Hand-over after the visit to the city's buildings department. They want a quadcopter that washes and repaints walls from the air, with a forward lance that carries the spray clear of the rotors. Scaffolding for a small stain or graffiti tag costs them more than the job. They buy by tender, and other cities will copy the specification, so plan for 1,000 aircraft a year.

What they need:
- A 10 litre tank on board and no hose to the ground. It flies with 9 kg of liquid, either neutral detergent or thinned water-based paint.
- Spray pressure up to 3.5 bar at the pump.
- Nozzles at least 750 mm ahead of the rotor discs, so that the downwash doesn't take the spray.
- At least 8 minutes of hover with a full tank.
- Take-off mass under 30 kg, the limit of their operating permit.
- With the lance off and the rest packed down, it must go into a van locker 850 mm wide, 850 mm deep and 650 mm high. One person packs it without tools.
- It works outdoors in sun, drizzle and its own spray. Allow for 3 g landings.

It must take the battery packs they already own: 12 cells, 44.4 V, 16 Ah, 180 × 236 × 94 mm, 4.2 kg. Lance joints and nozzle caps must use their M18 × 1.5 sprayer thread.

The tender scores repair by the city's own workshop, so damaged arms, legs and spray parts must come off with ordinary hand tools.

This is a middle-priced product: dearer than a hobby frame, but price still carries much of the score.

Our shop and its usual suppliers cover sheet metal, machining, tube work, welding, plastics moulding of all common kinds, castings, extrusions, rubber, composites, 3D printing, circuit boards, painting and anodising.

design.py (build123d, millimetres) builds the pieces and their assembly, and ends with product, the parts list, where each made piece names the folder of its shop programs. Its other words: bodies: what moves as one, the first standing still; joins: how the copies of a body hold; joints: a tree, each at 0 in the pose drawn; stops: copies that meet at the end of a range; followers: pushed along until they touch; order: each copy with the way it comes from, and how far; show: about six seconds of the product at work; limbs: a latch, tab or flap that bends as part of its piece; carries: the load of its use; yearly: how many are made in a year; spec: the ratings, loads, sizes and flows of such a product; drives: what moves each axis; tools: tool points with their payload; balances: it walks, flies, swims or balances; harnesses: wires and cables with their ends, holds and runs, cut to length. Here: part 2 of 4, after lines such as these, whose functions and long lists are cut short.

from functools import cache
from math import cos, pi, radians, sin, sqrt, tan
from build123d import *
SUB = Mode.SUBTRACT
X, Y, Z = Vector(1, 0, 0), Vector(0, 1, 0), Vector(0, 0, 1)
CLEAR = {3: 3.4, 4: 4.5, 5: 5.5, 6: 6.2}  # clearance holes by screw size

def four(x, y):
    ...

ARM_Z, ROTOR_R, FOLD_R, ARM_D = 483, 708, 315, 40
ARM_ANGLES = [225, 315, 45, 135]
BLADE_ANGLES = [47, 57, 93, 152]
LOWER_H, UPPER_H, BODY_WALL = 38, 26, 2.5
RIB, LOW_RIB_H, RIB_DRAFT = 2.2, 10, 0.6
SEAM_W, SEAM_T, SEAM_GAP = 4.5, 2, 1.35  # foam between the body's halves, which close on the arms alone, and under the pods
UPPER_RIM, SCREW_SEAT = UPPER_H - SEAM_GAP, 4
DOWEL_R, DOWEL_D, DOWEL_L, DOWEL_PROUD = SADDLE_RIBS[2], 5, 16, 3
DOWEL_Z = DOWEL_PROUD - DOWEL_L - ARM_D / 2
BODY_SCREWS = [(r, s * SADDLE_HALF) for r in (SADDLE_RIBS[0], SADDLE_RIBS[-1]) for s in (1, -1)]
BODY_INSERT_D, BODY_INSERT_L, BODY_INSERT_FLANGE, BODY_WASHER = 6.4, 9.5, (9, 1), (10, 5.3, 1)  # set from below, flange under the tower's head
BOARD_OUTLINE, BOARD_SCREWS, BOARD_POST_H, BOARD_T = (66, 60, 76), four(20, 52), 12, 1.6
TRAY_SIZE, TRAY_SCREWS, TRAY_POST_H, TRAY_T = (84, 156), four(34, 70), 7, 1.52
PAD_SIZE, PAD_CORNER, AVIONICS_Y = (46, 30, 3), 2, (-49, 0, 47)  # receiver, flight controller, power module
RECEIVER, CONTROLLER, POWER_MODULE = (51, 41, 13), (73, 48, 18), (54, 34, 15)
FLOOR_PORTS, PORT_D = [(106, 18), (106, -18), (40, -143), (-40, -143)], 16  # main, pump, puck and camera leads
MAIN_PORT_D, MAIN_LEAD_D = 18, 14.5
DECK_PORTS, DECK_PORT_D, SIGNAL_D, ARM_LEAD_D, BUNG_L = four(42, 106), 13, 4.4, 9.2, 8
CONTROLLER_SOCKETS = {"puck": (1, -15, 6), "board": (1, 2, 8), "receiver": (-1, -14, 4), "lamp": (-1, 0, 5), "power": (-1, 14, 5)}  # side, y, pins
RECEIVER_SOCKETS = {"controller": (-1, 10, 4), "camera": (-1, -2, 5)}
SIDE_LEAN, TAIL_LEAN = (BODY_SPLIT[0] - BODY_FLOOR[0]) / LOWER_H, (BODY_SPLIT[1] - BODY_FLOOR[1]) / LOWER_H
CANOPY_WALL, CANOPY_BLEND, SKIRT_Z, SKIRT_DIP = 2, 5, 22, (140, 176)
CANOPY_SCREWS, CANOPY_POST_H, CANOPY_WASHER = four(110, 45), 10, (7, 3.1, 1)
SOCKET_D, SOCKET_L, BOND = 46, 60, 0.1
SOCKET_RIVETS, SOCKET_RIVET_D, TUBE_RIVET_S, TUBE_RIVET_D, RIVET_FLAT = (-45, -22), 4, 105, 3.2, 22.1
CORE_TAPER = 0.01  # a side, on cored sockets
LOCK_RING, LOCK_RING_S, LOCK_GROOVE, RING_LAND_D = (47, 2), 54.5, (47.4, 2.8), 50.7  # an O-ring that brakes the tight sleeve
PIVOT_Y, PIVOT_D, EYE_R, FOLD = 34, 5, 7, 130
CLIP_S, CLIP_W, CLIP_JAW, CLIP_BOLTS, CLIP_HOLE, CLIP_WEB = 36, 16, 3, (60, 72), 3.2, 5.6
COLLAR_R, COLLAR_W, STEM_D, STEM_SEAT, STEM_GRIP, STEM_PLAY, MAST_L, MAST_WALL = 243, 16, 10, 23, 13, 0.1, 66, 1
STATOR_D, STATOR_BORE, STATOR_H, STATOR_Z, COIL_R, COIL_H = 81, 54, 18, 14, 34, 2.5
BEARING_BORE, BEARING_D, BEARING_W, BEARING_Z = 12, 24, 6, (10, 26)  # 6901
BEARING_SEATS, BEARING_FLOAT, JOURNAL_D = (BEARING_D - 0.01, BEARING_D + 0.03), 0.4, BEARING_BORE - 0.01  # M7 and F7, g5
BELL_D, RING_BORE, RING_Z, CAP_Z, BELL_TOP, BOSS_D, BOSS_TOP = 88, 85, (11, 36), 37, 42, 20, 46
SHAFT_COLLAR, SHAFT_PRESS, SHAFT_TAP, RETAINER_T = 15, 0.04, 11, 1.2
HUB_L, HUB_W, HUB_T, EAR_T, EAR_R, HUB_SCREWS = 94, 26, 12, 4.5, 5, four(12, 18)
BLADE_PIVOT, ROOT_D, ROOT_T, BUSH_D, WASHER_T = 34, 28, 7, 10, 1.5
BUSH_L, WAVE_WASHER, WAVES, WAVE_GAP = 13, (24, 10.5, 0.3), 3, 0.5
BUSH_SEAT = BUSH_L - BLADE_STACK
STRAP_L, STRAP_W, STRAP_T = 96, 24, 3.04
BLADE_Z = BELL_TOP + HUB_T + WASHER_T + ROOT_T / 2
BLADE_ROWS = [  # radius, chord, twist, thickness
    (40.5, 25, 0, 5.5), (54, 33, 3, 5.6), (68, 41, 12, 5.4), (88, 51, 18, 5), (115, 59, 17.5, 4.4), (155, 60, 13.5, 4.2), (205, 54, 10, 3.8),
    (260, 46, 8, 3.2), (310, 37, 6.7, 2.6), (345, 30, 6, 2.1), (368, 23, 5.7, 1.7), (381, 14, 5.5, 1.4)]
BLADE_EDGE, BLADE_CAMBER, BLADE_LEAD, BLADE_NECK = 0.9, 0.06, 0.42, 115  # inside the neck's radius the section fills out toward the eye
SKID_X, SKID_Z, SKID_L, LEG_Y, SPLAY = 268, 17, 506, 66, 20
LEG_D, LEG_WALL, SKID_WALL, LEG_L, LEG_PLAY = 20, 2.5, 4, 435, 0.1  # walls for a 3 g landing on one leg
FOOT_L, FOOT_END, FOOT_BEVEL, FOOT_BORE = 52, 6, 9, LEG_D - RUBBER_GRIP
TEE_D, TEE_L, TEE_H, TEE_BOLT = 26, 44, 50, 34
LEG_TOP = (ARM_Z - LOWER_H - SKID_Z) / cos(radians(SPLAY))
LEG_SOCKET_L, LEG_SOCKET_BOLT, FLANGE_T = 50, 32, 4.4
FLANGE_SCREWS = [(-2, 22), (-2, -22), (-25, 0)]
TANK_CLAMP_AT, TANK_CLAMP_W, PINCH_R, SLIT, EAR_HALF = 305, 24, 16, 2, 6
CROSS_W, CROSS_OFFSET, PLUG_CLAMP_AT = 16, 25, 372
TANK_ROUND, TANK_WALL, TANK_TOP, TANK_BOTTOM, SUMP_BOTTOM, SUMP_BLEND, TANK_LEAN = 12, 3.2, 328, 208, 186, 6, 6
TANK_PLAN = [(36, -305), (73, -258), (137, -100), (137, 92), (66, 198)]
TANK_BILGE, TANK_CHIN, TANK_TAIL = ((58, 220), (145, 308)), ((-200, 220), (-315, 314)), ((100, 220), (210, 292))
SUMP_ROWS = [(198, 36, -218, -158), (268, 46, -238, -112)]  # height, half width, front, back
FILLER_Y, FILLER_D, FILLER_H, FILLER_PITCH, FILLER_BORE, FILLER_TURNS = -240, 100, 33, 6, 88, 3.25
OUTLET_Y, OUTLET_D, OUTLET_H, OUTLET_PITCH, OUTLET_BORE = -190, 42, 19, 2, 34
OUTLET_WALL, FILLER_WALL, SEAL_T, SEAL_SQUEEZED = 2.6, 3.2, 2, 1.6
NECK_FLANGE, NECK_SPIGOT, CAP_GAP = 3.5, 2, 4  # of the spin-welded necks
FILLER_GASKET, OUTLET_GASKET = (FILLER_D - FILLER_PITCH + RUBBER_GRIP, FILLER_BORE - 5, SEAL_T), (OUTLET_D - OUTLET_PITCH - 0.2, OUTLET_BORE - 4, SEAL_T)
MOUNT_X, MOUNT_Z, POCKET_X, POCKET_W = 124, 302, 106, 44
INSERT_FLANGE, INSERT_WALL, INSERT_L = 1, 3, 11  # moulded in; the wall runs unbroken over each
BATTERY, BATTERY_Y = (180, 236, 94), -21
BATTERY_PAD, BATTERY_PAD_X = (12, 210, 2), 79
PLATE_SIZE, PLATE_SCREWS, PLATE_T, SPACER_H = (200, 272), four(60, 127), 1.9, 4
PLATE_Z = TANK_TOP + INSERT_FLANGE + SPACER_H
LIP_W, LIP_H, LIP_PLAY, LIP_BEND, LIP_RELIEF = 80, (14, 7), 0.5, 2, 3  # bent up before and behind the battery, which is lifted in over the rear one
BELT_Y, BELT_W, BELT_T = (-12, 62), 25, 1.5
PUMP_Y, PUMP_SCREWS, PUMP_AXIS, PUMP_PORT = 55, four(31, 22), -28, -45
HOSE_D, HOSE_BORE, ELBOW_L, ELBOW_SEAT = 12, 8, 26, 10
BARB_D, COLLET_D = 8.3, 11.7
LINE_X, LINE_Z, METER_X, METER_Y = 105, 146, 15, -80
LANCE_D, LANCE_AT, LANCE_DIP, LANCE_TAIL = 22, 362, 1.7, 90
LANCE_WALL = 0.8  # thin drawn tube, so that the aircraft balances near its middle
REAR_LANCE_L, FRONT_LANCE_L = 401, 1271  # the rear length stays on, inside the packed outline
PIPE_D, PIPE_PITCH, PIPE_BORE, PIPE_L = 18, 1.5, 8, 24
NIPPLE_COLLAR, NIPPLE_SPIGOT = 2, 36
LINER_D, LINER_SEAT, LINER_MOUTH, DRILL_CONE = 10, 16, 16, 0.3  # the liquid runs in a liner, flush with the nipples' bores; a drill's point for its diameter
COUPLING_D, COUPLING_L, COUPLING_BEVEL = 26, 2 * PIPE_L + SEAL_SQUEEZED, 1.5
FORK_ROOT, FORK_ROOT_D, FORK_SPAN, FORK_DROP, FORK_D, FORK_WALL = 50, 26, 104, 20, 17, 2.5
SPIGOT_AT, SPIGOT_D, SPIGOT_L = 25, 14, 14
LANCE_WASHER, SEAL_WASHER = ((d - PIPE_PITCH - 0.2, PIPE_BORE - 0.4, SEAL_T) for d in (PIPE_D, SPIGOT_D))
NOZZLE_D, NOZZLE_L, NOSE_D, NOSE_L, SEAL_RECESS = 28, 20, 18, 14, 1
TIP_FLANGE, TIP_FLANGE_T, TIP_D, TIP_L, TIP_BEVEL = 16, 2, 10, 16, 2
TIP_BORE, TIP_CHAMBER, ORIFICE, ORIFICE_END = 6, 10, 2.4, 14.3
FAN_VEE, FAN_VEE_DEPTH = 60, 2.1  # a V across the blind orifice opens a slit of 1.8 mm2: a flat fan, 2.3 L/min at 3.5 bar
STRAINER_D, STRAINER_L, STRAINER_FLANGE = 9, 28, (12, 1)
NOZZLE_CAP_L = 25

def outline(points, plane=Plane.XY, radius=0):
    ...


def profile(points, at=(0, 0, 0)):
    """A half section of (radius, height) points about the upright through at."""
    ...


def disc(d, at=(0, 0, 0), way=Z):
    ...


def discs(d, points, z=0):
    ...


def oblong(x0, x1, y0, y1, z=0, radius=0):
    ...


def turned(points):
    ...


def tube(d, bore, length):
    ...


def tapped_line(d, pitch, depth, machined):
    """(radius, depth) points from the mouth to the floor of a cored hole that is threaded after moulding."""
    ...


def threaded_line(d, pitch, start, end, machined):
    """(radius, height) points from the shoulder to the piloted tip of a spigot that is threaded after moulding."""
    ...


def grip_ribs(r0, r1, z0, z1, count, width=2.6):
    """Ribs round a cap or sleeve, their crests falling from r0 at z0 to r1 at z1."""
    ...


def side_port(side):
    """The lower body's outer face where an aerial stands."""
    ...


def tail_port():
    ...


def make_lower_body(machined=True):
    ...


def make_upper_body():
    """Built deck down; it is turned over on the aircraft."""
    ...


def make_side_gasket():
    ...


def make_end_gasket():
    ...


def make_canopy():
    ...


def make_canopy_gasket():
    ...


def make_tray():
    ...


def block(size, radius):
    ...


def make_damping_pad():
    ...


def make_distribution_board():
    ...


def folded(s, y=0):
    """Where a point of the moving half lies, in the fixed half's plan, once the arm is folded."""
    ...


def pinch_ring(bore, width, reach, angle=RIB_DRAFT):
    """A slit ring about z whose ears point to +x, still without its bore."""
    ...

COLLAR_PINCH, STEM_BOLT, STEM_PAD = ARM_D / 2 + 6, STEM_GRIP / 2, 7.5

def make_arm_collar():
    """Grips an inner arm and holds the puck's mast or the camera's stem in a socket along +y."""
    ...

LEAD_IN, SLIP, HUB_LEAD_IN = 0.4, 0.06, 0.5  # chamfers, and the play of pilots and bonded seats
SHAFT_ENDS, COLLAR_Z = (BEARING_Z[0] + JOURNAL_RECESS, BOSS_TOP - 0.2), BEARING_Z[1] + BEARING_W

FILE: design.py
def make_motor_shaft():
    (low, high), r, press, c = SHAFT_ENDS, JOURNAL_D / 2, (BEARING_BORE + SHAFT_PRESS) / 2, LEAD_IN
    with BuildPart() as part:
        revolve(profile([(2.5, low), (r - c, low), (r, low + c), (r, COLLAR_Z), (SHAFT_COLLAR / 2, COLLAR_Z), (SHAFT_COLLAR / 2, CAP_Z), (press, CAP_Z), (press, high - c),
                         (press - c, high), (2.5, high), (2.5, high - SHAFT_TAP), (2.1, high - SHAFT_TAP), (2.1, low + SHAFT_TAP), (2.5, low + SHAFT_TAP)]), Axis.Z)
    return part.part


BEARING_SPACER = (SHAFT_COLLAR, BEARING_BORE + 0.1, BEARING_Z[1] - BEARING_Z[0] - BEARING_W)


def make_bearing_spacer():
    """Between the inner rings, so that the shaft's screw clamps them without loading the balls."""
    return tube(*BEARING_SPACER)


def make_stator():
    """36 wound teeth on a laminated ring."""
    with BuildPart() as part:
        with BuildSketch(Plane.XY.offset(STATOR_Z)):
            Circle(STATOR_D / 2)
            with PolarLocations(STATOR_D / 2, 36, 5):
                Rectangle(5, 1.8, mode=SUB)
            Circle(STATOR_BORE / 2, mode=SUB)
        extrude(amount=STATOR_H)
        with BuildSketch(Plane.XY.offset(STATOR_Z - COIL_H)):
            with PolarLocations(COIL_R, 36):
                Rectangle(7.6, 4.4)
        extrude(amount=STATOR_H + 2 * COIL_H)
    return part.part


def make_magnet_ring():
    """40 magnets in a steel ring."""
    with BuildPart() as part:
        with Locations(Z * RING_Z[0]):
            add(tube(BELL_D, RING_BORE, RING_Z[1] - RING_Z[0]))
        with BuildSketch(Plane.XY.offset(STATOR_Z)):
            with PolarLocations(STATOR_D / 2 + 1.5, 40):
                Rectangle(2, 5)
        extrude(amount=STATOR_H)
    return part.part


def hub_plan():
    with BuildSketch() as plan:
        SlotOverall(HUB_L, HUB_W)
        RectangleRounded(2 * (HUB_SCREWS[0][0] + EAR_R), 2 * (HUB_SCREWS[0][1] + EAR_R), EAR_R)
        fillet(plan.vertices().filter_by(lambda v: abs(v.X) < 20 and abs(abs(v.Y) - HUB_W / 2) < 0.01), 4.5)
    return plan.sketch


def make_propeller_hub():
    with BuildPart() as part:
        extrude(hub_plan(), EAR_T)
        with BuildSketch():
            SlotOverall(HUB_L, HUB_W)
        extrude(amount=HUB_T)
        revolve(profile([(0, 0), (BOSS_D / 2 + HUB_LEAD_IN, 0), (BOSS_D / 2, HUB_LEAD_IN), (BOSS_D / 2, HUB_T), (0, HUB_T)]), Axis.Z, mode=SUB)
        with Locations((BLADE_PIVOT, 0, HUB_T), (-BLADE_PIVOT, 0, HUB_T)):
            CounterBoreHole(3, BUSH_D / 2, BUSH_SEAT)
        extrude(discs(CLEAR[3], HUB_SCREWS), HUB_T, mode=SUB)
    return part.part


def make_propeller_strap():
    with BuildPart() as part:
        with BuildSketch():
            SlotOverall(STRAP_L, STRAP_W)
            with Locations((BLADE_PIVOT, 0), (-BLADE_PIVOT, 0)):
                Circle(CLEAR[6] / 2, mode=SUB)
        extrude(amount=STRAP_T)
    return part.part


def blade_line(row, hand, side):
    """Points from the leading to the trailing edge: the upper face (side 1), the lower (-1) or the camber line (0)."""
    radius, chord, twist, thickness = row
    lead = 0.5 - (0.5 - BLADE_LEAD) * min(twist / 5, 1)
    points = []
    for t in (0, 0.06, 0.16, 0.32, 0.5, 0.68, 0.85, 1):
        half = BLADE_EDGE / 2 + (thickness - BLADE_EDGE) / 2 * sin(pi * t ** 0.62) ** min(radius / BLADE_NECK, 1)
        rise = BLADE_CAMBER * min(twist / 8, 1) * chord * (4 * t * (1 - t) - 0.7)
        p = Vector(radius - BLADE_PIVOT, (lead - t) * chord, rise + side * half).rotate(Axis.X, twist)
        points.append(Vector(p.X, hand * (lead - t) * chord * cos(radians(twist)), p.Z))
    return points


def blade_section(row, hand):
    top, bottom = blade_line(row, hand, 1), blade_line(row, hand, -1)
    with BuildLine() as rim:
        Spline(*top)
        Line(top[-1], bottom[-1])
        Spline(*bottom[::-1])
        Line(bottom[0], top[0])
    return Face(rim.wire())


def blade_wing(hand):
    with BuildPart() as wing:
        loft([blade_section(row, hand) for row in BLADE_ROWS])
    return wing.part


def blade_root():
    """A cored eye whose rim falls away into the neck without a step."""
    hole, r, h = BUSH_D / 2 + 0.1, ROOT_D / 2, ROOT_T / 2
    face = [(hole, h), (hole + 2.6, h), (hole + 2.8, 2), (r - 3.7, 2), (r - 3.5, h), (r - 2.7, h), (r - 0.3, h - 0.9), (r, 0.8)]
    with BuildPart() as root:
        revolve(outline([*face, *[(x, -z) for x, z in face[::-1]]], Plane.YZ), Axis.Z)
    return root.part


def make_blade_ccw():
    with BuildPart() as part:
        add(blade_wing(1))
        add(blade_root())
    return part.part


def make_blade_cw():
    with BuildPart() as part:
        mirror(make_blade_ccw(), Plane.XZ)
    return part.part


# ---------------------------------------------------------------- landing gear
LEG_BOLTS = (TEE_BOLT - LEG_D / 2, LEG_TOP - LEG_SOCKET_BOLT - LEG_D / 2)
BOLT_HOLE, FLANGE_HOLE = 4.2, 5.3


def make_leg():
    with BuildPart() as part:
        add(tube(LEG_D, LEG_D - 2 * LEG_WALL, LEG_L))
        for z, way in zip(LEG_BOLTS, (X, Y)):
            extrude(disc(BOLT_HOLE, Z * z, way), LEG_D, both=True, mode=SUB)
    return part.part


def make_skid():
    with BuildPart() as part:
        extrude(disc(LEG_D, way=Y), SKID_L / 2, both=True)
        extrude(disc(LEG_D - 2 * SKID_WALL, way=Y), SKID_L / 2, both=True, mode=SUB)
        for y in (LEG_Y, -LEG_Y):
            extrude(disc(BOLT_HOLE, Y * y, X), LEG_D, both=True, mode=SUB)
    return part.part


TEE_PAD = TEE_D / 2 + 0.3


def tee_socket():
    """The leg's socket as it is cored."""
    r = LEG_D / 2
    return turned([(0, 0), (r - 0.7, 0), (r - 0.2, TEE_H - 1), (r + 0.6, TEE_H), (0, TEE_H)])


def make_skid_tee(machined=True):
    """The skid runs along y, the leg up z."""
    with BuildPart() as part:
        extrude(disc(TEE_D, way=Y), TEE_L / 2, both=True)
        extrude(disc(TEE_D - 0.4), TEE_H)
        for z in (0, TEE_BOLT):
            extrude(disc(9, Z * z, X), TEE_PAD, both=True)
            extrude(disc(BOLT_HOLE, Z * z, X), TEE_D, both=True, mode=SUB)
        extrude(disc(LEG_D + 2 * LEG_PLAY, way=Y), TEE_L, both=True, mode=SUB)
        add(tee_socket(), mode=SUB)
        if machined:
            extrude(disc(LEG_D), TEE_H, mode=SUB)
    return part.part


def make_skid_foot():
    with BuildPart() as part:
        revolve(profile([(FOOT_BORE / 2, 0), (13, 0), (SKID_Z, FOOT_BEVEL), (SKID_Z, FOOT_L), (0, FOOT_L), (0, FOOT_L - FOOT_END), (FOOT_BORE / 2, FOOT_L - FOOT_END)]), Axis.Z)
        fillet(part.edges().group_by(Axis.Z)[-1], 8)
    return part.part


FLANGE_PLANE = Plane.XY.rotated((0, SPLAY, 0))  # level on the aircraft, in the frame of a leg
LEG_SEAT = LEG_D / 2 + LEG_L - LEG_TOP
SOCKET_PAD = 12.8


def make_leg_socket(machined=True):
    """The leg's axis is z; the origin lies on the body's floor."""
    low = -LEG_SOCKET_L
    with BuildPart() as flange:
        corners = [(9, -33), (20, 0), (9, 33), (-7, 32), (-36, 0), (-7, -32)]
        loft([outline([(x * f, y * f) for x, y in corners], Plane.XY.offset(z), 6) for z, f in ((-16, 0.94), (16, 1.02))], ruled=True)
        split(bisect_by=FLANGE_PLANE.offset(-FLANGE_T))
    with BuildPart() as part:
        revolve(profile([(0, low), (13, low), (13.7, 8), (0, 8)]), Axis.Z)
        flat = [(SOCKET_PAD + CORE_TAPER * (z + LEG_SOCKET_BOLT), z) for z in (low, 8)]
        extrude(outline([*flat, *[(-y, z) for y, z in flat[::-1]]], Plane.YZ), 15, both=True, mode=Mode.INTERSECT)
        add(flange.part)
        split(bisect_by=FLANGE_PLANE, keep=Keep.BOTTOM)
        revolve(profile([(0, low), (10.9, low), (9.8, low + 1.1), (9, LEG_SEAT + 1), (10, 8), (0, 8)]), Axis.Z, mode=SUB)
        if machined:
            revolve(profile([(0, low), (LEG_D / 2, low), (LEG_D / 2, LEG_SEAT), (0, LEG_SEAT + 0.3 * LEG_D)]), Axis.Z, mode=SUB)
            extrude(disc(BOLT_HOLE, Z * -LEG_SOCKET_BOLT, Y), 20, both=True, mode=SUB)
            extrude(FLANGE_PLANE * discs(FLANGE_HOLE, FLANGE_SCREWS), -FLANGE_T, mode=SUB)
    return part.part


# The tank's seat on the clamp's shelf, in the frame of the clamp
SHELF = FLANGE_PLANE.offset(MOUNT_Z - INSERT_FLANGE - SKID_Z - TANK_CLAMP_AT * cos(radians(SPLAY)))
SHELF_SCREW, SHELF_T, SHELF_HALF = MOUNT_X - SKID_X + TANK_CLAMP_AT * sin(radians(SPLAY)), 5, 9.5


def make_tank_clamp(machined=True):
    tip = SHELF.from_local_coords((SHELF_SCREW - 9, 0)).X
    with BuildPart() as shelf:
        extrude(oblong(tip - 2, 0, -SHELF_HALF, SHELF_HALF, -TANK_CLAMP_W / 2, 5), 32, taper=1)
        split(bisect_by=SHELF, keep=Keep.BOTTOM)
        split(bisect_by=SHELF.offset(-SHELF_T))
    with BuildPart() as gussets:
        loft([oblong(-12.5, -8, 6.5, 8.5, 1 - TANK_CLAMP_W / 2), oblong(tip + 4, -8, 6.2, 8.8, 9)])
        split(bisect_by=SHELF.offset(1 - SHELF_T), keep=Keep.BOTTOM)
        mirror(about=Plane.XZ)
    with BuildPart() as part:
        add(pinch_ring(LEG_D, TANK_CLAMP_W, PINCH_R))
        add([shelf.part, gussets.part])
        extrude(disc(LEG_D), TANK_CLAMP_W, both=True, mode=SUB)
        if machined:
            extrude(disc(BOLT_HOLE, X * PINCH_R, Y), 10, both=True, mode=SUB)
            extrude(SHELF * discs(CLEAR[5], [(SHELF_SCREW, 0)]), -SHELF_T, mode=SUB)
    return part.part


# The second ring of the cross clamp: its axis runs fore and aft, dipping with the lance
CROSS_RING = Pos(-CROSS_OFFSET, 0, 0) * Rot(-90 - LANCE_DIP, 0, 0) * Rot(0, 0, 180)


def make_cross_clamp(machined=True):
    r, half = LANCE_D / 2, CROSS_W / 2
    cored = turned([(0, -20), (r - 0.1, -20), (r - 0.1, -half), (r - 0.5, 0), (r - 0.1, half), (r - 0.1, 20), (0, 20)])
    with BuildPart() as part:
        add(pinch_ring(LEG_D, CROSS_W, PINCH_R))
        add(CROSS_RING * pinch_ring(LANCE_D, CROSS_W, PINCH_R + 1, RIB_DRAFT + LANCE_DIP))
        extrude(disc(LEG_D), 20, both=True, mode=SUB)
        add(CROSS_RING * cored, mode=SUB)
        if machined:
            extrude(CROSS_RING * disc(LANCE_D), 20, both=True, mode=SUB)
            for ring, reach in ((Pos(), PINCH_R), (CROSS_RING, PINCH_R + 1)):
                extrude(ring * disc(BOLT_HOLE, X * reach, Y), 10, both=True, mode=SUB)
    return part.part


# ---------------------------------------------------------------- tank
@cache
def tank_form(inset):
    """The tank as a solid, its faces set in by inset."""
    low, high, skin = TANK_BOTTOM + TANK_ROUND, TANK_TOP - TANK_ROUND, TANK_ROUND - inset
    with BuildPart() as hull:
        extrude(outline([*TANK_PLAN, *[(-x, y) for x, y in TANK_PLAN[::-1]]], Plane.XY.offset(low)), high - low, taper=TANK_LEAN)
        (x0, z0), (x1, z1) = TANK_BILGE
        for s in (1, -1):
            extrude(outline([(s * x0, z0), (s * x1, z1), (s * x1, z0)], Plane.XZ), 400, both=True, mode=SUB)
        for slope in (TANK_CHIN, TANK_TAIL):
            extrude(outline([*slope, (slope[1][0], low)], Plane.YZ), 200, both=True, mode=SUB)
        offset(amount=skin, kind=Kind.ARC)
    with BuildPart() as sump:
        (z0, w0, front0, back0), (z1, w1, front1, back1) = SUMP_ROWS
        extrude(outline([(front0, z0), (back0, z0), (back1, z1), (front1, z1)], Plane.YZ), w1, both=True)
        extrude(outline([(-w0, z0), (w0, z0), (w1, z1), (-w1, z1)], Plane.XZ), 400, both=True, mode=Mode.INTERSECT)
        offset(amount=skin, kind=Kind.ARC)
    with BuildPart() as pocket:
        extrude(oblong(POCKET_X - inset, 200, -POCKET_W / 2 - inset, POCKET_W / 2 + inset, MOUNT_Z + inset), -120)
        fillet(pocket.edges(), 7 + inset)
    with BuildPart() as form:
        add([hull.part, sump.part])
        fillet(new_edges(hull.part, sump.part, combined=form.part), SUMP_BLEND + inset)
        add([Pos(0, y) * Rot(0, 0, turn) * pocket.part for y in (LEG_Y, -LEG_Y) for turn in (0, 180)], mode=SUB)
    return form.part


def tank_inserts():
    """Thread, place and outward direction of each insert: the four mounts, the battery plate, the pump."""
    return ([(5, Vector(x, y, MOUNT_Z), -Z) for x, y in four(MOUNT_X, LEG_Y)] + [(4, Vector(x, y + BATTERY_Y, TANK_TOP), Z) for x, y in PLATE_SCREWS]
            + [(4, Vector(x, y + PUMP_Y, TANK_BOTTOM), -Z) for x, y in PUMP_SCREWS])


def insert_boss(d):
    """The wall as it closes over an insert, which hangs under z = 0."""
    with BuildPart() as boss:
        extrude(disc(d + 2 * (INSERT_WALL + TANK_WALL)), -INSERT_L - TANK_WALL)
        fillet(boss.edges().sort_by(Axis.Z)[0], TANK_WALL + 1)
    return boss.part


def tank_room():
    """What the liquid fills."""
    bosses = [toward(at, way) * insert_boss(d) for d, at, way in tank_inserts()]
    with BuildPart() as room:
        add(tank_form(TANK_WALL))
        add(bosses, mode=SUB)
    return room.part


def make_tank():
    with BuildPart() as hollow:
        add(tank_room())
        extrude(disc(FILLER_BORE + 2 * NECK_SPIGOT, (0, FILLER_Y, TANK_TOP)), 6, both=True)
        extrude(disc(OUTLET_BORE + 2 * NECK_SPIGOT, (0, OUTLET_Y, SUMP_BOTTOM)), 6, both=True)
    inserts = [toward(at, way) * sealed_insert(d, bored=False) for d, at, way in tank_inserts()]
    with BuildPart() as part:
        add(tank_form(0))
        add([hollow.part, *inserts], mode=SUB)
    return part.part


def tank_neck(d, pitch, height, bore, machined):
    """Its flange is spin-welded to the tank on z = 0."""
    rim, spigot = d / 2 + 4, bore / 2 + NECK_SPIGOT - 0.1
    return turned([(bore / 2, -2), (spigot - 0.3, -2), (spigot, 0), (rim, 0), (rim - 0.1, NECK_FLANGE), *threaded_line(d, pitch, NECK_FLANGE, height, machined),
                   (bore / 2 - 0.3, height)])


def make_filler_neck(machined=True):
    return tank_neck(FILLER_D, FILLER_PITCH, FILLER_H, FILLER_BORE, machined)


def make_outlet_neck(machined=True):
    return tank_neck(OUTLET_D, OUTLET_PITCH, OUTLET_H, OUTLET_BORE, machined)


def screw_cap(d, pitch, depth, wall, ribs, machined):
    """A ribbed cap, open on z = 0."""
    r = d / 2 + wall
    with BuildPart() as cap:
        revolve(profile([*tapped_line(d, pitch, depth, machined), (0, depth), (0, depth + wall), (r - 0.2, depth + wall), (r + 0.2, 0)]), Axis.Z)
        fillet(cap.edges().group_by(Axis.Z)[-1], 2)
        add(grip_ribs(r + 1.8, r + 1.2, 0, depth, ribs, 3))
    return cap.part


FILLER_DEPTH, OUTLET_DEPTH = FILLER_H - CAP_GAP + SEAL_SQUEEZED, OUTLET_H - CAP_GAP + SEAL_SQUEEZED
G_QUARTER, G_PITCH, G_CORE, OUTLET_BOSS = 13.16, 1.337, 11.8, 9  # ISO 228 G1/4
VALVE_HOLE = 8


def make_filler_cap(machined=True):
    top = FILLER_DEPTH + FILLER_WALL
    with BuildPart() as part:
        add(screw_cap(FILLER_D, FILLER_PITCH, FILLER_DEPTH, FILLER_WALL, 24, machined))
        revolve(profile([(36, top - 1), (38.2, top - 1), (38, top + 3), (36.2, top + 3)]), Axis.Z)
        extrude(disc(VALVE_HOLE), top, mode=SUB)
    return part.part


def make_outlet_cap(machined=True):
    """Its boss is tapped for the elbow."""
    with BuildPart() as part:
        add(screw_cap(OUTLET_D, OUTLET_PITCH, OUTLET_DEPTH, OUTLET_WALL, 12, machined))
        extrude(disc(G_QUARTER + 6, Z * OUTLET_DEPTH), OUTLET_BOSS, taper=1)
        extrude(disc(G_CORE, Z * OUTLET_DEPTH), OUTLET_BOSS + 1, taper=RIB_DRAFT, mode=SUB)
        if machined:
            extrude(disc(G_QUARTER), OUTLET_DEPTH + OUTLET_BOSS, mode=SUB)
    return part.part


def make_filler_gasket():
    return tube(*FILLER_GASKET)


def make_outlet_gasket():
    return tube(*OUTLET_GASKET)


LIP_ROOT = BATTERY[1] / 2 + LIP_PLAY - LIP_BEND  # where the lips' bends begin


def battery_plate_blank(lips=(0, 0)):
    """The plate in the flat, with so much of each lip."""
    with BuildPart() as part:
        with BuildSketch():
            RectangleRounded(*PLATE_SIZE, 30)
            for turn, length in zip((180, 0), lips):
                with Locations(Rot(0, 0, turn) * Pos(0, LIP_ROOT - LIP_RELIEF)):
                    Rectangle(LIP_W + 2 * LIP_RELIEF, 40, align=(Align.CENTER, Align.MIN), mode=SUB)
                    Rectangle(LIP_W, LIP_RELIEF + length, align=(Align.CENTER, Align.MIN))
            with Locations(*PLATE_SCREWS):
                Circle(CLEAR[4] / 2, mode=SUB)
            with GridLocations(80, 24, 2, 9):
                SlotOverall(62, 14, mode=SUB)
            with Locations(*[(s * (BATTERY[0] + BELT_T) / 2, y) for s in (1, -1) for y in BELT_Y]):
                SlotOverall(BELT_W + 1, 4, rotation=90, mode=SUB)
        extrude(amount=PLATE_T)
    return part.part


def make_battery_plate():
    blank = battery_plate_blank()
    with BuildPart() as part:
        add(blank)
        for end, height in zip((-1, 1), LIP_H):
            with BuildSketch(Plane((0, end * LIP_ROOT, PLATE_T + LIP_BEND), x_dir=Y * end, z_dir=X * end)):
                Circle(LIP_BEND + PLATE_T)
                Circle(LIP_BEND, mode=SUB)
                Rectangle(10, 10, align=(Align.MIN, Align.MAX), mode=Mode.INTERSECT)
                with Locations((LIP_BEND, 0)):
                    Rectangle(PLATE_T, height - LIP_BEND, align=Align.MIN)
            extrude(amount=LIP_W / 2, both=True)
    return part.part


def make_battery_pad():
    return block(BATTERY_PAD, PAD_CORNER)


# ---------------------------------------------------------------- lance
def make_rear_lance():
    return tube(LANCE_D, LANCE_D - 2 * LANCE_WALL, REAR_LANCE_L)


def make_front_lance():
    return tube(LANCE_D, LANCE_D - 2 * LANCE_WALL, FRONT_LANCE_L)


RELIEF_D, RELIEF_L, NIPPLE_FIT = 15.8, 3, LANCE_D - 2 * LANCE_WALL - 2 * BOND


def make_lance_nipple():
    """The shoulder lies on z = 0 with the thread above it; the spigot below is bonded into the tube."""
    fit, end = NIPPLE_FIT / 2, -NIPPLE_COLLAR - NIPPLE_SPIGOT
    socket = LINER_D + 2 * BOND
    bore = [(PIPE_BORE / 2, LINER_SEAT + DRILL_CONE * (socket - PIPE_BORE)), (socket / 2, LINER_SEAT), (socket / 2, DRILL_CONE * (LINER_MOUTH - socket)), (LINER_MOUTH / 2, 0)]
    with BuildPart() as part:
        revolve(profile([*[(r, end + z) for r, z in bore], (fit - 0.5, end), (fit, end + 0.5), (fit, -NIPPLE_COLLAR), (LANCE_D / 2, -NIPPLE_COLLAR), (LANCE_D / 2, 0), (RELIEF_D / 2, 0),
                         (RELIEF_D / 2, RELIEF_L), *threaded_line(PIPE_D, PIPE_PITCH, RELIEF_L, PIPE_L, True), (PIPE_BORE / 2, PIPE_L)]), Axis.Z)
    return part.part


LINER_START = NIPPLE_SPIGOT - LINER_SEAT


def make_liner(lance):
    return tube(LINER_D, PIPE_BORE, lance - 2 * LINER_START)


def make_lance_coupling():
    with BuildPart() as part:
        extrude(disc(COUPLING_D), COUPLING_L)
        chamfer(part.edges().filter_by(GeomType.CIRCLE), COUPLING_BEVEL)
        extrude(disc(PIPE_D), COUPLING_L, mode=SUB)
    return part.part


def make_lance_washer():
    return tube(*LANCE_WASHER)


def make_seal_washer():
    return tube(*SEAL_WASHER)


FORK_ENDS = [(FORK_SPAN, -FORK_DROP), (-FORK_SPAN, -FORK_DROP)]


def fork_bar(d):
    """One side of the fork's drooping bar, d across, on z = 0."""
    length = Vector(FORK_ENDS[0]).length
    with BuildPart() as bar:
        with BuildSketch(Plane((0, 0, 0), x_dir=FORK_ENDS[0], z_dir=Z)) as section:
            with Locations((-10, 0)):
                Rectangle(length + 13 + d / 2, d / 2, align=Align.MIN)
            fillet(section.vertices().group_by(Axis.X)[-1].sort_by(Axis.Y)[-1], d / 2 - 3)
        revolve(axis=Axis((0, 0, 0), FORK_ENDS[0]), revolution_arc=180)
        split(bisect_by=Plane.YZ)
        mirror(about=Plane.YZ)
    return bar.part


def make_fork_back(machined=True):
    """The rear half of the bar, with the socket for the lance; welded to the front half on z = 0."""
    floor = FORK_ROOT - PIPE_L - SEAL_SQUEEZED
    r, inner = FORK_ROOT_D / 2, PIPE_D / 2 + 2.4
    with BuildPart() as part:
        add(fork_bar(FORK_D))
        revolve(profile([(0, 0), (inner + 0.6, 0), (inner, FORK_ROOT), (0, FORK_ROOT)]), Axis.Z)
        with BuildPart(mode=Mode.PRIVATE) as fin:
            loft([oblong(inner - 1, r + 0.3, -1.2, 1.2), oblong(inner - 1, r - 0.3, -0.7, 0.7, FORK_ROOT)])
        with PolarLocations(0, 8, 22.5):
            add(fin.part)
        add(fork_bar(FORK_D - 2 * FORK_WALL), mode=SUB)
        socket = [(radius, FORK_ROOT - z) for radius, z in tapped_line(PIPE_D, PIPE_PITCH, FORK_ROOT - floor, machined)]
        revolve(profile([(0, FORK_ROOT), *socket, (PIPE_BORE / 2, floor), (PIPE_BORE / 2, floor - 2.4), (8.9, floor - 2.4), (9.3, 0), (0, 0)]), Axis.Z, mode=SUB)
    return part.part


PORT_FLOOR = SPIGOT_AT - SPIGOT_L - SEAL_SQUEEZED


def fork_passages():
    passage = turned([(0, 0), (5.6, 0), (5.3, PORT_FLOOR - 3), (PIPE_BORE / 2 + 0.1, PORT_FLOOR - 1.5), (PIPE_BORE / 2, PORT_FLOOR), (0, PORT_FLOOR)])
    return [turned([(0, 0), (9.3, 0), (9.1, 5.2), (2.4, 8.8), (1.6, 31.6), (0, 31.6)]), *[Pos(p) * passage for p in FORK_ENDS]]


def make_fork_front(machined=True):
    """The front half of the bar, with a tapped port for each nozzle, the sighting pin and the hanging lug."""
    boss = turned([(0, 0), (9.5, 0), (9.2, SPIGOT_AT), (0, SPIGOT_AT)])
    port = turned([(0, SPIGOT_AT), *[(r, SPIGOT_AT - z) for r, z in tapped_line(SPIGOT_D, PIPE_PITCH, SPIGOT_AT - PORT_FLOOR, machined)], (0, PORT_FLOOR)])
    with BuildPart() as part:
        add(fork_bar(FORK_D))
        with Locations(*FORK_ENDS):
            add(boss)
            add(port, mode=SUB)
        revolve(profile([(0, 0), (12, 0), (11.6, 7), (4.6, 11), (3.6, 34), (0, 34)]), Axis.Z)
        lug = Vector(FORK_ENDS[0]) * 0.62
        loft([oblong(lug.X - w, lug.X + w, lug.Y - t, lug.Y + t, z) for w, t, z in ((15, 1.4, 4), (8, 1, 30))])
        add(fork_bar(FORK_D - 2 * FORK_WALL), mode=SUB)
        add(fork_passages(), mode=SUB)
    return part.part


NOSE_END = NOZZLE_L + NOSE_L


def nozzle_bore():
    seat, floor = (SPIGOT_D - PIPE_PITCH) / 2, NOSE_END - SEAL_RECESS - STRAINER_FLANGE[1]
    return [(seat, NOSE_END), (seat, floor), (5.3, floor), (4.8, 1), (PIPE_BORE / 2 + 0.25, 0), (PIPE_BORE / 2, -SPIGOT_L)]


def make_nozzle_body(machined=True):
    """Its shoulder lies on z = 0, the spigot for the fork below, the nose for the cap above the finned grip."""
    r = NOSE_D / 2
    spigot = [(radius, -z) for radius, z in threaded_line(SPIGOT_D, PIPE_PITCH, 0, SPIGOT_L, machined)]
    with BuildPart() as part:
        revolve(profile([*spigot[::-1], (r + 0.75, 0), (r + 0.45, NOZZLE_L), *threaded_line(NOSE_D, PIPE_PITCH, NOZZLE_L, NOSE_END, machined), *nozzle_bore()]), Axis.Z)
        with BuildPart(mode=Mode.PRIVATE) as fin:
            loft([oblong(r - 1, NOZZLE_D / 2, -1, 1), oblong(r - 1, NOZZLE_D / 2 - 0.3, -0.7, 0.7, NOZZLE_L - 1)])
        with PolarLocations(0, 12):
            add(fin.part)
    return part.part


CAP_SEAT = NOSE_L - 1 - SEAL_RECESS + SEAL_SQUEEZED + TIP_FLANGE_T


def make_nozzle_cap(machined=True):
    r, hole = NOSE_D / 2, TIP_D / 2 + 0.1
    with BuildPart() as part:
        revolve(profile([*tapped_line(NOSE_D, PIPE_PITCH, CAP_SEAT, machined), (hole, CAP_SEAT), (hole, CAP_SEAT + 2.4), (r - 1.2, CAP_SEAT + 2.4), (r - 1, NOZZLE_CAP_L),
                         (r + 1, NOZZLE_CAP_L), (r + 2.8, CAP_SEAT + 1), (r + 3.2, 0)]), Axis.Z)
        add(grip_ribs(r + 5.2, r + 4.6, 0, CAP_SEAT, 8))
    return part.part


def make_nozzle_tip():
    """The fan spreads along x."""
    bore, jet, r, vee = TIP_BORE / 2, ORIFICE / 2, TIP_D / 2, FAN_VEE_DEPTH * tan(radians(FAN_VEE / 2))
    with BuildPart() as part:
        revolve(profile([(bore, 0), (TIP_FLANGE / 2, 0), (TIP_FLANGE / 2, TIP_FLANGE_T), (r, TIP_FLANGE_T), (r, TIP_L - TIP_BEVEL), (r - TIP_BEVEL, TIP_L), (0, TIP_L),
                         (0, ORIFICE_END + DRILL_CONE * ORIFICE), (jet, ORIFICE_END), (jet, TIP_CHAMBER + DRILL_CONE * (TIP_BORE - ORIFICE)), (bore, TIP_CHAMBER)]), Axis.Z)
        extrude(outline([(0, TIP_L - FAN_VEE_DEPTH), (vee, TIP_L), (-vee, TIP_L)], Plane.YZ), r, both=True, mode=SUB)
    return part.part


# ---------------------------------------------------------------- bought parts
def screw(d, length, head, key):
    with BuildPart() as part:
        revolve(profile([(0, -length), (0.38 * d, -length), (d / 2, 0.12 * d - length), (d / 2, 0), *head, (0, head[-1][1])]), Axis.Z)
        with BuildSketch(Plane.XY.offset(head[-1][1])):
            RegularPolygon(key / 2, 6, major_radius=False)
        extrude(amount=-0.55 * head[-1][1], mode=SUB)
    return part.part


@cache
def cap_screw(d, length):
    across, key = {3: (5.5, 2.5), 4: (7, 3), 5: (8.5, 4), 6: (10, 5)}[d]
    return screw(d, length, [(across / 2, 0), (across / 2, 0.9 * d), (0.45 * across, d)], key)


@cache
def button_screw(d, length):
    return screw(d, length, [(0.95 * d, 0), (0.95 * d, 0.08 * d), (0.86 * d, 0.22 * d), (0.42 * d, 0.55 * d)], {3: 2, 4: 2.5, 5: 3}[d])

def tapping_screw():
    with BuildPart() as part:
        revolve(profile([(0, -9.5), (0.3, -9.5), (1.45, -7.2), (1.45, 0), (2.75, 0), (2.75, 1.4), (1.8, 2.4), (0, 2.4)]), Axis.Z)
        with BuildSketch(Plane.XY.offset(2.4)):
            Rectangle(2.8, 0.7)
            Rectangle(0.7, 2.8)
        extrude(amount=-1.3, mode=SUB)
    return part.part


@cache
def nut(d, flats, height, collar=0):
    with BuildPart() as part:
        with BuildSketch():
            RegularPolygon(flats / 2, 6, major_radius=False)
        extrude(amount=height)
        if collar:
            extrude(disc(0.94 * flats), collar)
        extrude(disc(d), height + collar, mode=SUB)
    return part.part


def lock_nut(d):
    return nut(d, *{3: (5.5, 2.4, 4), 4: (7, 3.2, 5), 5: (8, 4.7, 6.2)}[d])


def sealed_insert(d, bored=True):
    """Closed below; the plastic grips its knurl and fills its waist."""
    r = d / 2 + INSERT_WALL
    bore = [(d / 2, INSERT_FLANGE), (d / 2, -9.5), (0, -9.5)] if bored else [(0, INSERT_FLANGE)]
    return turned([(0, -INSERT_L), (r - 0.6, -INSERT_L), (r, 0.6 - INSERT_L), (r, -7), (r - 1.5, -7), (r - 1.5, -4), (r, -4), (r, INSERT_FLANGE), *bore])


def heat_set_insert(d, bore, length):
    return turned([(bore / 2, -length), (d / 2, -length), (d / 2, 0), (bore / 2, 0)])


def flanged_insert():
    r, (flange, t) = BODY_INSERT_D / 2 + 0.03, BODY_INSERT_FLANGE
    return turned([(2.5, 0), (r, 0), (r, -BODY_INSERT_L), (flange / 2, -BODY_INSERT_L), (flange / 2, -BODY_INSERT_L - t), (2.5, -BODY_INSERT_L - t)])


def blind_rivet(d, seat, bore):
    """As set through a tube of that bore; its head bears on z = 0, seat from the tube's axis."""
    grip = seat - sqrt((bore / 2) ** 2 - (0.7 * d) ** 2)
    return turned([(0, -grip - 0.7 * d), (0.45 * d, -grip - 0.7 * d), (0.7 * d, -grip - 0.3 * d), (0.7 * d, -grip), (d / 2, -grip), (d / 2, 0), (d, 0), (d, 0.08 * d),
                   (0.6 * d, 0.24 * d), (0.25 * d, 0.3 * d), (0.25 * d, 0), (0, 0)])


def make_dowel():
    with BuildPart() as part:
        extrude(disc(DOWEL_D), DOWEL_L)
        chamfer(part.edges().filter_by(GeomType.CIRCLE), 0.5)
    return part.part


def make_wave_washer():
    """As fitted on z = 0, its crests 0.1 into the thrust washer and the strap."""
    d, bore, t = WAVE_WASHER
    trough, crest = (profile([(bore / 4, z), (d, z), (d, z + t), (bore / 4, z + t)]) for z in (-0.1, WAVE_GAP + 0.1 - t))
    with BuildPart() as wave:
        loft([Rot(0, 0, -180 / WAVES) * trough, crest, Rot(0, 0, 180 / WAVES) * trough], ruled=True)
    with BuildPart() as part:
        with PolarLocations(0, WAVES):
            add(wave.part)
        extrude(disc(d), d, both=True, mode=Mode.INTERSECT)
        extrude(disc(bore), d, both=True, mode=SUB)
    return part.part


def make_lock_ring():
    with BuildPart() as part:
        Torus(sum(LOCK_RING) / 2, LOCK_RING[1] / 2)
    return part.part


def make_check_strainer():
    r, (flange, t) = STRAINER_D / 2, STRAINER_FLANGE
    return turned([(2.5, 0), (flange / 2, 0), (flange / 2, -t), (r, -t), (r, -4), (r - 1, -5), (r - 1, -STRAINER_L), (2.5, -STRAINER_L)])


def grommet(hole, wall, bore):
    """The flange lies under z = 0; the tapered lip is pushed through the wall."""
    r = hole / 2
    return turned([(bore / 2, -1.5), (r + 1.5, -1.5), (r + 1.5, 0), (r, 0), (r, wall), (r + 0.6, wall), (r - 0.2, wall + 1.8), (bore / 2, wall + 1.8)])


def cased_unit(size, sockets=()):
    """An electronics case with JST GH sockets in its ends."""
    with BuildPart() as part:
        add(block(size, 3))
        chamfer(part.edges().group_by(Axis.Z)[-1], 0.8)
        for side, y, pins in sockets:
            with Locations((side * size[0] / 2, y, size[2] / 2)):
                Box(6.4, 1.25 * pins + 1.7, 4.6, mode=SUB)
    return part.part


def make_puck():
    with BuildPart() as part:
        revolve(profile([(STEM_D / 2 + 0.05, -12), (8, -12), (9, -2), (29, 0), (31, 2), (31, 13), (0, 15), (0, 0), (STEM_D / 2 + 0.05, 0)]), Axis.Z)
        fillet(part.edges().filter_by(GeomType.CIRCLE).sort_by(Axis.Z)[-1], 6)
    return part.part


def make_camera():
    """Hangs by its stem from z = 0 and looks along -y: damper housing, C-shaped yoke and camera."""
    with BuildPart() as part:
        revolve(profile([(0, 0), (STEM_D / 2, 0), (STEM_D / 2, -15), (17, -15), (20, -19), (20, -31), (14, -38), (0, -38)]), Axis.Z)
        extrude(outline([(12, -20), (33, -20), (33, -30), (27, -36), (27, -68), (12, -68), (12, -52), (19, -48), (19, -34), (12, -30)], Plane.XZ, 2), 9, both=True)
        extrude(outline([(-25, -72), (17, -72), (17, -49), (-25, -49)], Plane.XZ, 7), 15, both=True)
        extrude(disc(CLEAR[3], Z * -STEM_BOLT, X + Y), STEM_D, both=True, mode=SUB)
        extrude(disc(17, (-6, 0, -60.5), -Y), 24)
        extrude(disc(12, (-6, -22, -60.5), -Y), 2, mode=SUB)
    return part.part


def make_aerial(way):
    """A whip on an SMA bulkhead stud (1/4-36), bent at its knuckle toward way."""
    with BuildPart() as part:
        revolve(profile([(0, -8), (3.175, -8), (3.175, 0), (5.5, 0), (5, 17), (0, 17)]), Axis.Z)
        with Locations(Z * 17):
            Sphere(6)
        extrude(disc(8.5, Z * 17, way), 98)
    return part.part


def make_tail_lamp():
    with BuildPart() as part:
        add(block((36, 22, 8), 4))
        extrude(disc(13, (-7, 0, 8)), 2.5, taper=30)
        extrude(oblong(5, 14, -1.7, 1.7, 8, 1.5), -6, mode=SUB)  # USB-C
    return part.part


def make_battery():
    with BuildPart() as part:
        add(block(BATTERY, 8))
        fillet(part.edges().group_by(Axis.Z)[-1], 4)
        with Locations(*[(x, y, BATTERY[2] - 18) for x, y in four(BATTERY[0] / 2 - 26, BATTERY[1] / 2)]):
            Box(28, 8, 16, mode=SUB)  # finger holds
    return part.part


def make_battery_strap():
    w, top, bottom = BATTERY[0] / 2, BATTERY[2], -BATTERY_PAD[2] - PLATE_T
    with BuildPart() as part:
        for grow, mode in ((BELT_T, Mode.ADD), (0, SUB)):
            with BuildSketch(Plane.XZ) as loop:
                Polygon((-w - grow, bottom - grow), (w + grow, bottom - grow), (w + grow, top + grow), (-w - grow, top + grow), align=None)
                fillet(loop.vertices().group_by(Axis.Y)[-1], 4 + grow)
            extrude(amount=BELT_W / 2, both=True, mode=mode)
    return part.part


POWER_D, POWER_ENDS = 28, (-16, 42)  # where the leads leave the socket and the plug


def make_power_socket():
    return turned([(0, POWER_ENDS[0]), (9, POWER_ENDS[0]), (LANCE_D / 2, -13), (LANCE_D / 2, 9), (POWER_D / 2, 11), (POWER_D / 2, 24), (11.5, 24), (11.5, 12), (0, 12)])


def make_power_plug():
    return turned([(0, 12.5), (11, 12.5), (11.5, 13.5), (11.5, 24), (POWER_D / 2, 24), (POWER_D / 2, 36), (10, POWER_ENDS[1]), (0, POWER_ENDS[1])])


PUMP_BARB, PUMP_BELL = (25, 43), 34


def make_pump():
    """Hangs from its foot plate on z = 0: screwed valve head with two barbs, crank case, motor base."""
    head = button_screw(4, 10)
    with BuildPart() as part:
        extrude(oblong(-38, 38, -29, 29, 0, 6), -3)
        extrude(outline([(-PUMP_BARB[0], -52), (PUMP_BARB[0], -52), (PUMP_BARB[0], -5), (-PUMP_BARB[0], -5)], Plane.XZ.offset(30), 7), 31)
        extrude(outline([(-21, -50), (21, -50), (21, -2), (-21, -2)], Plane.XZ.offset(-16), 10), 46)
        extrude(disc(47, (0, 16, PUMP_AXIS), Y), PUMP_BELL - 16.5)
        extrude(disc(BARB_D, (0, PUMP_PORT, PUMP_AXIS), X), PUMP_BARB[1], both=True)
        extrude(disc(6, (0, PUMP_PORT, PUMP_AXIS), X), PUMP_BARB[1], both=True, mode=SUB)
        extrude(disc(8.06, (0, PUMP_BELL, PUMP_AXIS), -Y), 30.5, mode=SUB)
        extrude(discs(CLEAR[4], PUMP_SCREWS), -3, mode=SUB)
        add([toward((x, -61, PUMP_AXIS + z), -Y) * head for x, z in four(18, 17)])
    return part.part


def make_pump_rotor():
    return turned([(0, -30), (4, -30), (4, 0), (23, 0), (23, 25), (20, 28), (0, 28)])


def make_elbow(threaded=False):
    """Push-in elbow with ports along x and z; threaded: the z port is a G1/4 stud."""
    with BuildPart() as part:
        Box(19, 19, 19)
        fillet(part.edges(), 4)
        for way in (X,) if threaded else (X, Z):
            extrude(disc(18, way * 5, way), ELBOW_L - 8)
            extrude(disc(20, way * (ELBOW_L - 3), way), 3)
            extrude(disc(COLLET_D, way * ELBOW_SEAT, way), ELBOW_L, mode=SUB)
        if threaded:
            with Locations(Z * 9):
                add(nut(4, 17, 5))
            extrude(disc(G_QUARTER, Z * 14), 9)
        extrude(disc(HOSE_BORE, X * -4.5, X), ELBOW_L, mode=SUB)
        extrude(disc(HOSE_BORE - 0.5), ELBOW_L, mode=SUB)
    return part.part


METER_BARB = (22, 38)


def make_flow_meter():
    head = button_screw(3, 8)
    with BuildPart() as part:
        revolve(profile([(0, -12), (19, -12), (21, -10), (21, 12), (15, 14), (15, 22), (0, 22)]), Axis.Z)
        extrude(disc(14, way=X), METER_BARB[0], both=True)
        extrude(disc(BARB_D, way=X), METER_BARB[1], both=True)
        extrude(disc(6, way=X), METER_BARB[1], both=True, mode=SUB)
        add([toward((x, y, -12), -Z) * head for x, y in four(11, 11)])
    return part.part


INLET_SEAT = PIPE_L + SEAL_SQUEEZED + 3


def make_lance_inlet():
    with BuildPart() as part:
        add(nut(4, 24, 12))
        revolve(profile([(0, 0), (11, 0), (11, INLET_SEAT), (9, INLET_SEAT + 2), (9, INLET_SEAT + 13), (10, INLET_SEAT + 13), (10, INLET_SEAT + 16), (0, INLET_SEAT + 16)]), Axis.Z)
        extrude(disc(PIPE_D), INLET_SEAT - 3, mode=SUB)
        extrude(disc(HOSE_BORE), INLET_SEAT, mode=SUB)
        extrude(disc(COLLET_D, Z * INLET_SEAT), 16, mode=SUB)
    return part.part


def make_hose_clip():
    """An open band with an ear that is pinched to close it; the hose runs along x."""
    with BuildPart() as part:
        for grow, mode in ((0.6, Mode.ADD), (0, SUB)):
            with BuildSketch(Plane.YZ) as band:
                Circle(COLLET_D / 2 + grow)
                Rectangle(1 + 2 * grow, 8.4 + grow, align=(Align.CENTER, Align.MAX))
            extrude(band.sketch, 3.5, both=True, mode=mode)
    return part.part


def hose(points, radius=0):
    """A length of hose as it lies, from its first point on."""
    points = [Vector(p) - Vector(points[0]) for p in points]
    with BuildPart() as part:
        with BuildLine() as path:
            FilletPolyline(*points, radius=radius) if radius else Line(*points)
        with BuildSketch(Plane((0, 0, 0), z_dir=points[1])):
            Circle(HOSE_D / 2)
            Circle(HOSE_BORE / 2, mode=SUB)
        sweep(path=path.wire())
    return part.part


# ---------------------------------------------------------------- places
def point(place, x=0, y=0, z=0):
    return (place * Pos(x, y, z)).position


def heading(place, way):
    return point(place, *way) - place.position


def toward(at, way):
    return Plane(at, z_dir=way).location


FLIP, ALONG_X = Rot(180, 0, 0), Rot(0, 90, 0)
CENTRE = Pos(0, 0, ARM_Z)
LOWER, UPPER = CENTRE * Pos(0, 0, -LOWER_H), CENTRE * Pos(0, 0, UPPER_H)
SEAM_SINK = (SEAM_GAP - SEAM_T) / 2
SEAMS = [CENTRE * Pos(0, 0, SEAM_SINK) * Rot(0, 0, turn) for turn in (0, 180)]
BOARD, TRAY = LOWER * Pos(0, 0, BOARD_POST_H), UPPER * Pos(0, 0, TRAY_POST_H)
AVIONICS = [TRAY * Pos(0, y, TRAY_T + PAD_SIZE[2]) for y in AVIONICS_Y]
AERIALS, TAIL = [LOWER * side_port(s).location for s in (1, -1)], LOWER * tail_port().location
SIDE_WALL = (BODY_WALL + 0.2) / sqrt(1 + SIDE_LEAN ** 2)

ARMS = [CENTRE * Rot(0, 0, angle) for angle in ARM_ANGLES]
FOLDS = [arm * Pos(FOLD_R, 0, 0) for arm in ARMS]
CLIPS = [fold * Pos(folded(CLIP_S)) * Rot(0, 0, FOLD + 90) * Rot(90, 0, 0) for fold in FOLDS]
PODS = [arm * Pos(ROTOR_R, 0, 0) for arm in ARMS]
ROTORS = [Pos(pod.position) * Rot(0, 0, angle) for pod, angle in zip(PODS, BLADE_ANGLES)]
PIVOTS = [rotor * Rot(0, 0, turn) * Pos(BLADE_PIVOT, 0, 0) for rotor in ROTORS for turn in (0, 180)]
COLLARS = [arm * Plane(X * COLLAR_R, x_dir=-Y, z_dir=X * s).location for arm, s in zip(ARMS, (1, -1))]
CAMERA, PUCK = Pos(point(COLLARS[0], y=STEM_SEAT)), Pos(point(COLLARS[1], y=STEM_SEAT + MAST_L))
SOCKET_RIVET_PLACES = [toward(X * s + way * SOCKET_D / 2, way) for way in (Z, -Z) for s in SOCKET_RIVETS]
TUBE_RIVET_PLACES = [toward(X * TUBE_RIVET_S + way * RIVET_FLAT, way) for way in (Y, -Y)]

SIDES = [Rot(0, 0, turn) * Pos(SKID_X, 0, SKID_Z) * Rot(0, -SPLAY, 0) for turn in (0, 180)]
LEGS = [side * Pos(0, y, 0) for side in SIDES for y in (-LEG_Y, LEG_Y)]  # front left, rear left, rear right, front right
TANK_CLAMPS = [leg * Pos(0, 0, TANK_CLAMP_AT) for leg in LEGS]
LANCE_RISE = LEG_Y * tan(radians(LANCE_DIP))
CROSS_CLAMPS = [LEGS[2] * Pos(0, 0, LANCE_AT + LANCE_RISE), LEGS[3] * Pos(0, 0, LANCE_AT - LANCE_RISE), LEGS[1] * Pos(0, 0, PLUG_CLAMP_AT) * Rot(0, 0, 180)]
POWER = CROSS_CLAMPS[2] * CROSS_RING * FLIP
PINCHES = ([clamp * toward((PINCH_R, EAR_HALF, 0), Y) for clamp in TANK_CLAMPS + CROSS_CLAMPS]
           + [clamp * CROSS_RING * toward((PINCH_R + 1, EAR_HALF, 0), Y) for clamp in CROSS_CLAMPS])
GEAR_BOLTS = [(leg * toward(Z * z, way), pad) for leg in LEGS for z, way, pad in ((0, X, TEE_PAD), (TEE_BOLT, X, TEE_PAD), (LEG_TOP - LEG_SOCKET_BOLT, Y, SOCKET_PAD))]
FEET = [side * toward(Y * end * (SKID_L / 2 + FOOT_END - FOOT_L), Y * end) for side in SIDES for end in (-1, 1)]

NECKS = [Pos(0, FILLER_Y, TANK_TOP), Pos(0, OUTLET_Y, SUMP_BOTTOM) * FLIP]
FILLER, OUTLET = (neck * Pos(0, 0, CAP_GAP) for neck in NECKS)
OUTLET_ELBOW = Pos(point(OUTLET, z=OUTLET_DEPTH + OUTLET_BOSS + 14)) * Rot(0, 0, 180)
PLATE = Pos(0, BATTERY_Y, PLATE_Z)
PACK = PLATE * Pos(0, 0, PLATE_T + BATTERY_PAD[2])
PUMP = Pos(0, PUMP_Y, TANK_BOTTOM - INSERT_FLANGE)
PORTS = PUMP * Pos(0, PUMP_PORT, PUMP_AXIS)
METER = Pos(METER_X, METER_Y, LINE_Z)
ELBOWS = [Plane((LINE_X, PORTS.position.Y, LINE_Z), x_dir=-Y, z_dir=(-1, 0, 1)).location, Plane((LINE_X, METER_Y, LINE_Z), x_dir=Y, z_dir=-X).location]

LANCE_LINE = SIDES[1] * Pos(0, 0, LANCE_AT) * CROSS_RING
FORWARD = heading(LANCE_LINE, Z)
LANCE = Plane(point(LANCE_LINE, z=-LANCE_TAIL), x_dir=Z.cross(FORWARD), z_dir=FORWARD).location  # z forward, y up
COUPLING = LANCE * Pos(0, 0, REAR_LANCE_L + NIPPLE_COLLAR)
FRONT_LANCE = COUPLING * Pos(0, 0, COUPLING_L + NIPPLE_COLLAR)
NIPPLES = [LANCE * Pos(0, 0, -NIPPLE_COLLAR) * FLIP, COUPLING, COUPLING * Pos(0, 0, COUPLING_L) * FLIP, FRONT_LANCE * Pos(0, 0, FRONT_LANCE_L + NIPPLE_COLLAR)]
FORK = NIPPLES[3] * Pos(0, 0, FORK_ROOT)
NOZZLES = [FORK * Pos(x, y, SPIGOT_AT) for x, y in FORK_ENDS]
TIPS = [nozzle * Pos(0, 0, NOSE_END - SEAL_RECESS + SEAL_SQUEEZED) for nozzle in NOZZLES]
SINK = (SEAL_SQUEEZED - SEAL_T) / 2
LANCE_SEALS = [NIPPLES[k] * Pos(0, 0, PIPE_L + SINK) for k in (0, 1, 3)]
SEALS = [nozzle * Pos(0, 0, z + SINK) for z in (PORT_FLOOR - SPIGOT_AT, NOSE_END - SEAL_RECESS) for nozzle in NOZZLES]

HOSES = {  # corner points and bend radius
    "Suction hose": ([point(OUTLET_ELBOW, ELBOW_SEAT), point(OUTLET_ELBOW, 122), point(PORTS, -100), point(PORTS, -PUMP_BARB[0])], 50),
    "Pump hose": ([point(PORTS, PUMP_BARB[0]), point(PORTS, LINE_X + LINE_Z - PORTS.position.Z), point(ELBOWS[0], z=ELBOW_SEAT)], 36),
    "Link hose": ([point(ELBOWS[0], ELBOW_SEAT), point(ELBOWS[1], ELBOW_SEAT)], 0),
    "Meter hose": ([point(ELBOWS[1], z=ELBOW_SEAT), point(METER, METER_BARB[0])], 0),
    "Lance hose": ([point(METER, -METER_BARB[0]), point(METER, -82), Vector(-70, 70, LINE_Z + 15), point(NIPPLES[0], 0, 150, 100), point(NIPPLES[0], z=100), point(NIPPLES[0], z=INLET_SEAT)], 40),
}

if __name__ == "__main__":
    def at(places, piece):
        return [place * piece for place in places]

    def spread(places, points, z, turn=Pos()):
        return [place * Pos(x, y, z) * turn for place in places for x, y in points]

    def shifted(places, *moves):
        return [place * move for place in places for move in moves]

    def laid(name):
        return Pos(HOSES[name][0][0]) * hose(*HOSES[name])

    bearing_places = shifted(PODS, *[Pos(0, 0, z) for z in BEARING_Z])
    shaft_ends = shifted(ROTORS, Pos(0, 0, BEARING_Z[0]) * FLIP, Pos(0, 0, BOSS_TOP))
    blade_places = shifted(PIVOTS, Pos(0, 0, BLADE_Z))
    insert_places = [toward(p, way) for d, p, way in tank_inserts()]
    assembly = Compound(children=[
        LOWER * make_lower_body(),  # Lower body-1
        UPPER * FLIP * make_upper_body(),  # Upper body-1
        *at(spread(ARMS, BODY_SCREWS, 0), flanged_insert()),  # Body insert
        *at(spread(ARMS, BODY_SCREWS, SEAM_GAP + SCREW_SEAT), tube(*BODY_WASHER)),  # Body washer
        *at(spread(ARMS, BODY_SCREWS, SEAM_GAP + SCREW_SEAT + BODY_WASHER[2]), cap_screw(5, 16)),  # Body screw
        *at(shifted(ARMS, Pos(DOWEL_R, 0, DOWEL_Z)), make_dowel()),  # Arm dowel
        *at(SEAMS, make_side_gasket()),  # Side gasket
        *at(SEAMS, make_end_gasket()),  # End gasket
        CENTRE * make_canopy(),  # Canopy-1
        UPPER * make_canopy_gasket(),  # Canopy gasket-1
        *at(spread([UPPER], CANOPY_SCREWS, CANOPY_POST_H), heat_set_insert(4, 3, 5)),  # Canopy insert
        *at(spread([UPPER], CANOPY_SCREWS, CANOPY_POST_H + CANOPY_WALL), tube(*CANOPY_WASHER)),  # Canopy washer
        *at(spread([UPPER], CANOPY_SCREWS, CANOPY_POST_H + CANOPY_WALL + CANOPY_WASHER[2]), button_screw(3, 8)),  # Canopy screw
        BOARD * make_distribution_board(),  # Distribution board-1
        *at(spread([BOARD], BOARD_SCREWS, BOARD_T), tapping_screw()),  # Board screw
        TRAY * make_tray(),  # Tray-1
        *at(spread([TRAY], TRAY_SCREWS, TRAY_T), tapping_screw()),  # Tray screw
        *at(shifted(AVIONICS, Pos(0, 0, -PAD_SIZE[2])), make_damping_pad()),  # Damping pad
        AVIONICS[0] * cased_unit(RECEIVER, RECEIVER_SOCKETS.values()),  # Receiver-1
        AVIONICS[1] * cased_unit(CONTROLLER, CONTROLLER_SOCKETS.values()),  # Flight controller-1
        AVIONICS[2] * cased_unit(POWER_MODULE),  # Power module-1
        LOWER * Pos(FLOOR_PORTS[0]) * grommet(MAIN_PORT_D, BODY_WALL, MAIN_LEAD_D),  # Main grommet-1
        *at(spread([LOWER], FLOOR_PORTS[1:], 0), grommet(PORT_D, BODY_WALL, SIGNAL_D + 0.4)),  # Floor grommet
        AERIALS[0] * make_aerial((0, -0.45, 0.9)),  # Left aerial-1
        AERIALS[1] * make_aerial((0.55, -0.65, 0.55)),  # Right aerial-1
        *at(shifted(AERIALS, Pos(0, 0, -SIDE_WALL) * FLIP), nut(6.35, 8, 2)),  # Aerial nut
        TAIL * make_tail_lamp(),  # Tail lamp-1
        *at(COLLARS, make_arm_collar()),  # Arm collar
        *at(shifted(COLLARS, toward((COLLAR_PINCH, EAR_HALF, 0), Y)), cap_screw(3, 18)),  # Collar screw
        *at(shifted(COLLARS, toward((COLLAR_PINCH, -EAR_HALF, 0), -Y)), lock_nut(3)),  # Collar nut
        *at(spread(COLLARS, [(0, STEM_SEAT + STEM_BOLT)], STEM_PAD), cap_screw(3, 20)),  # Stem bolt
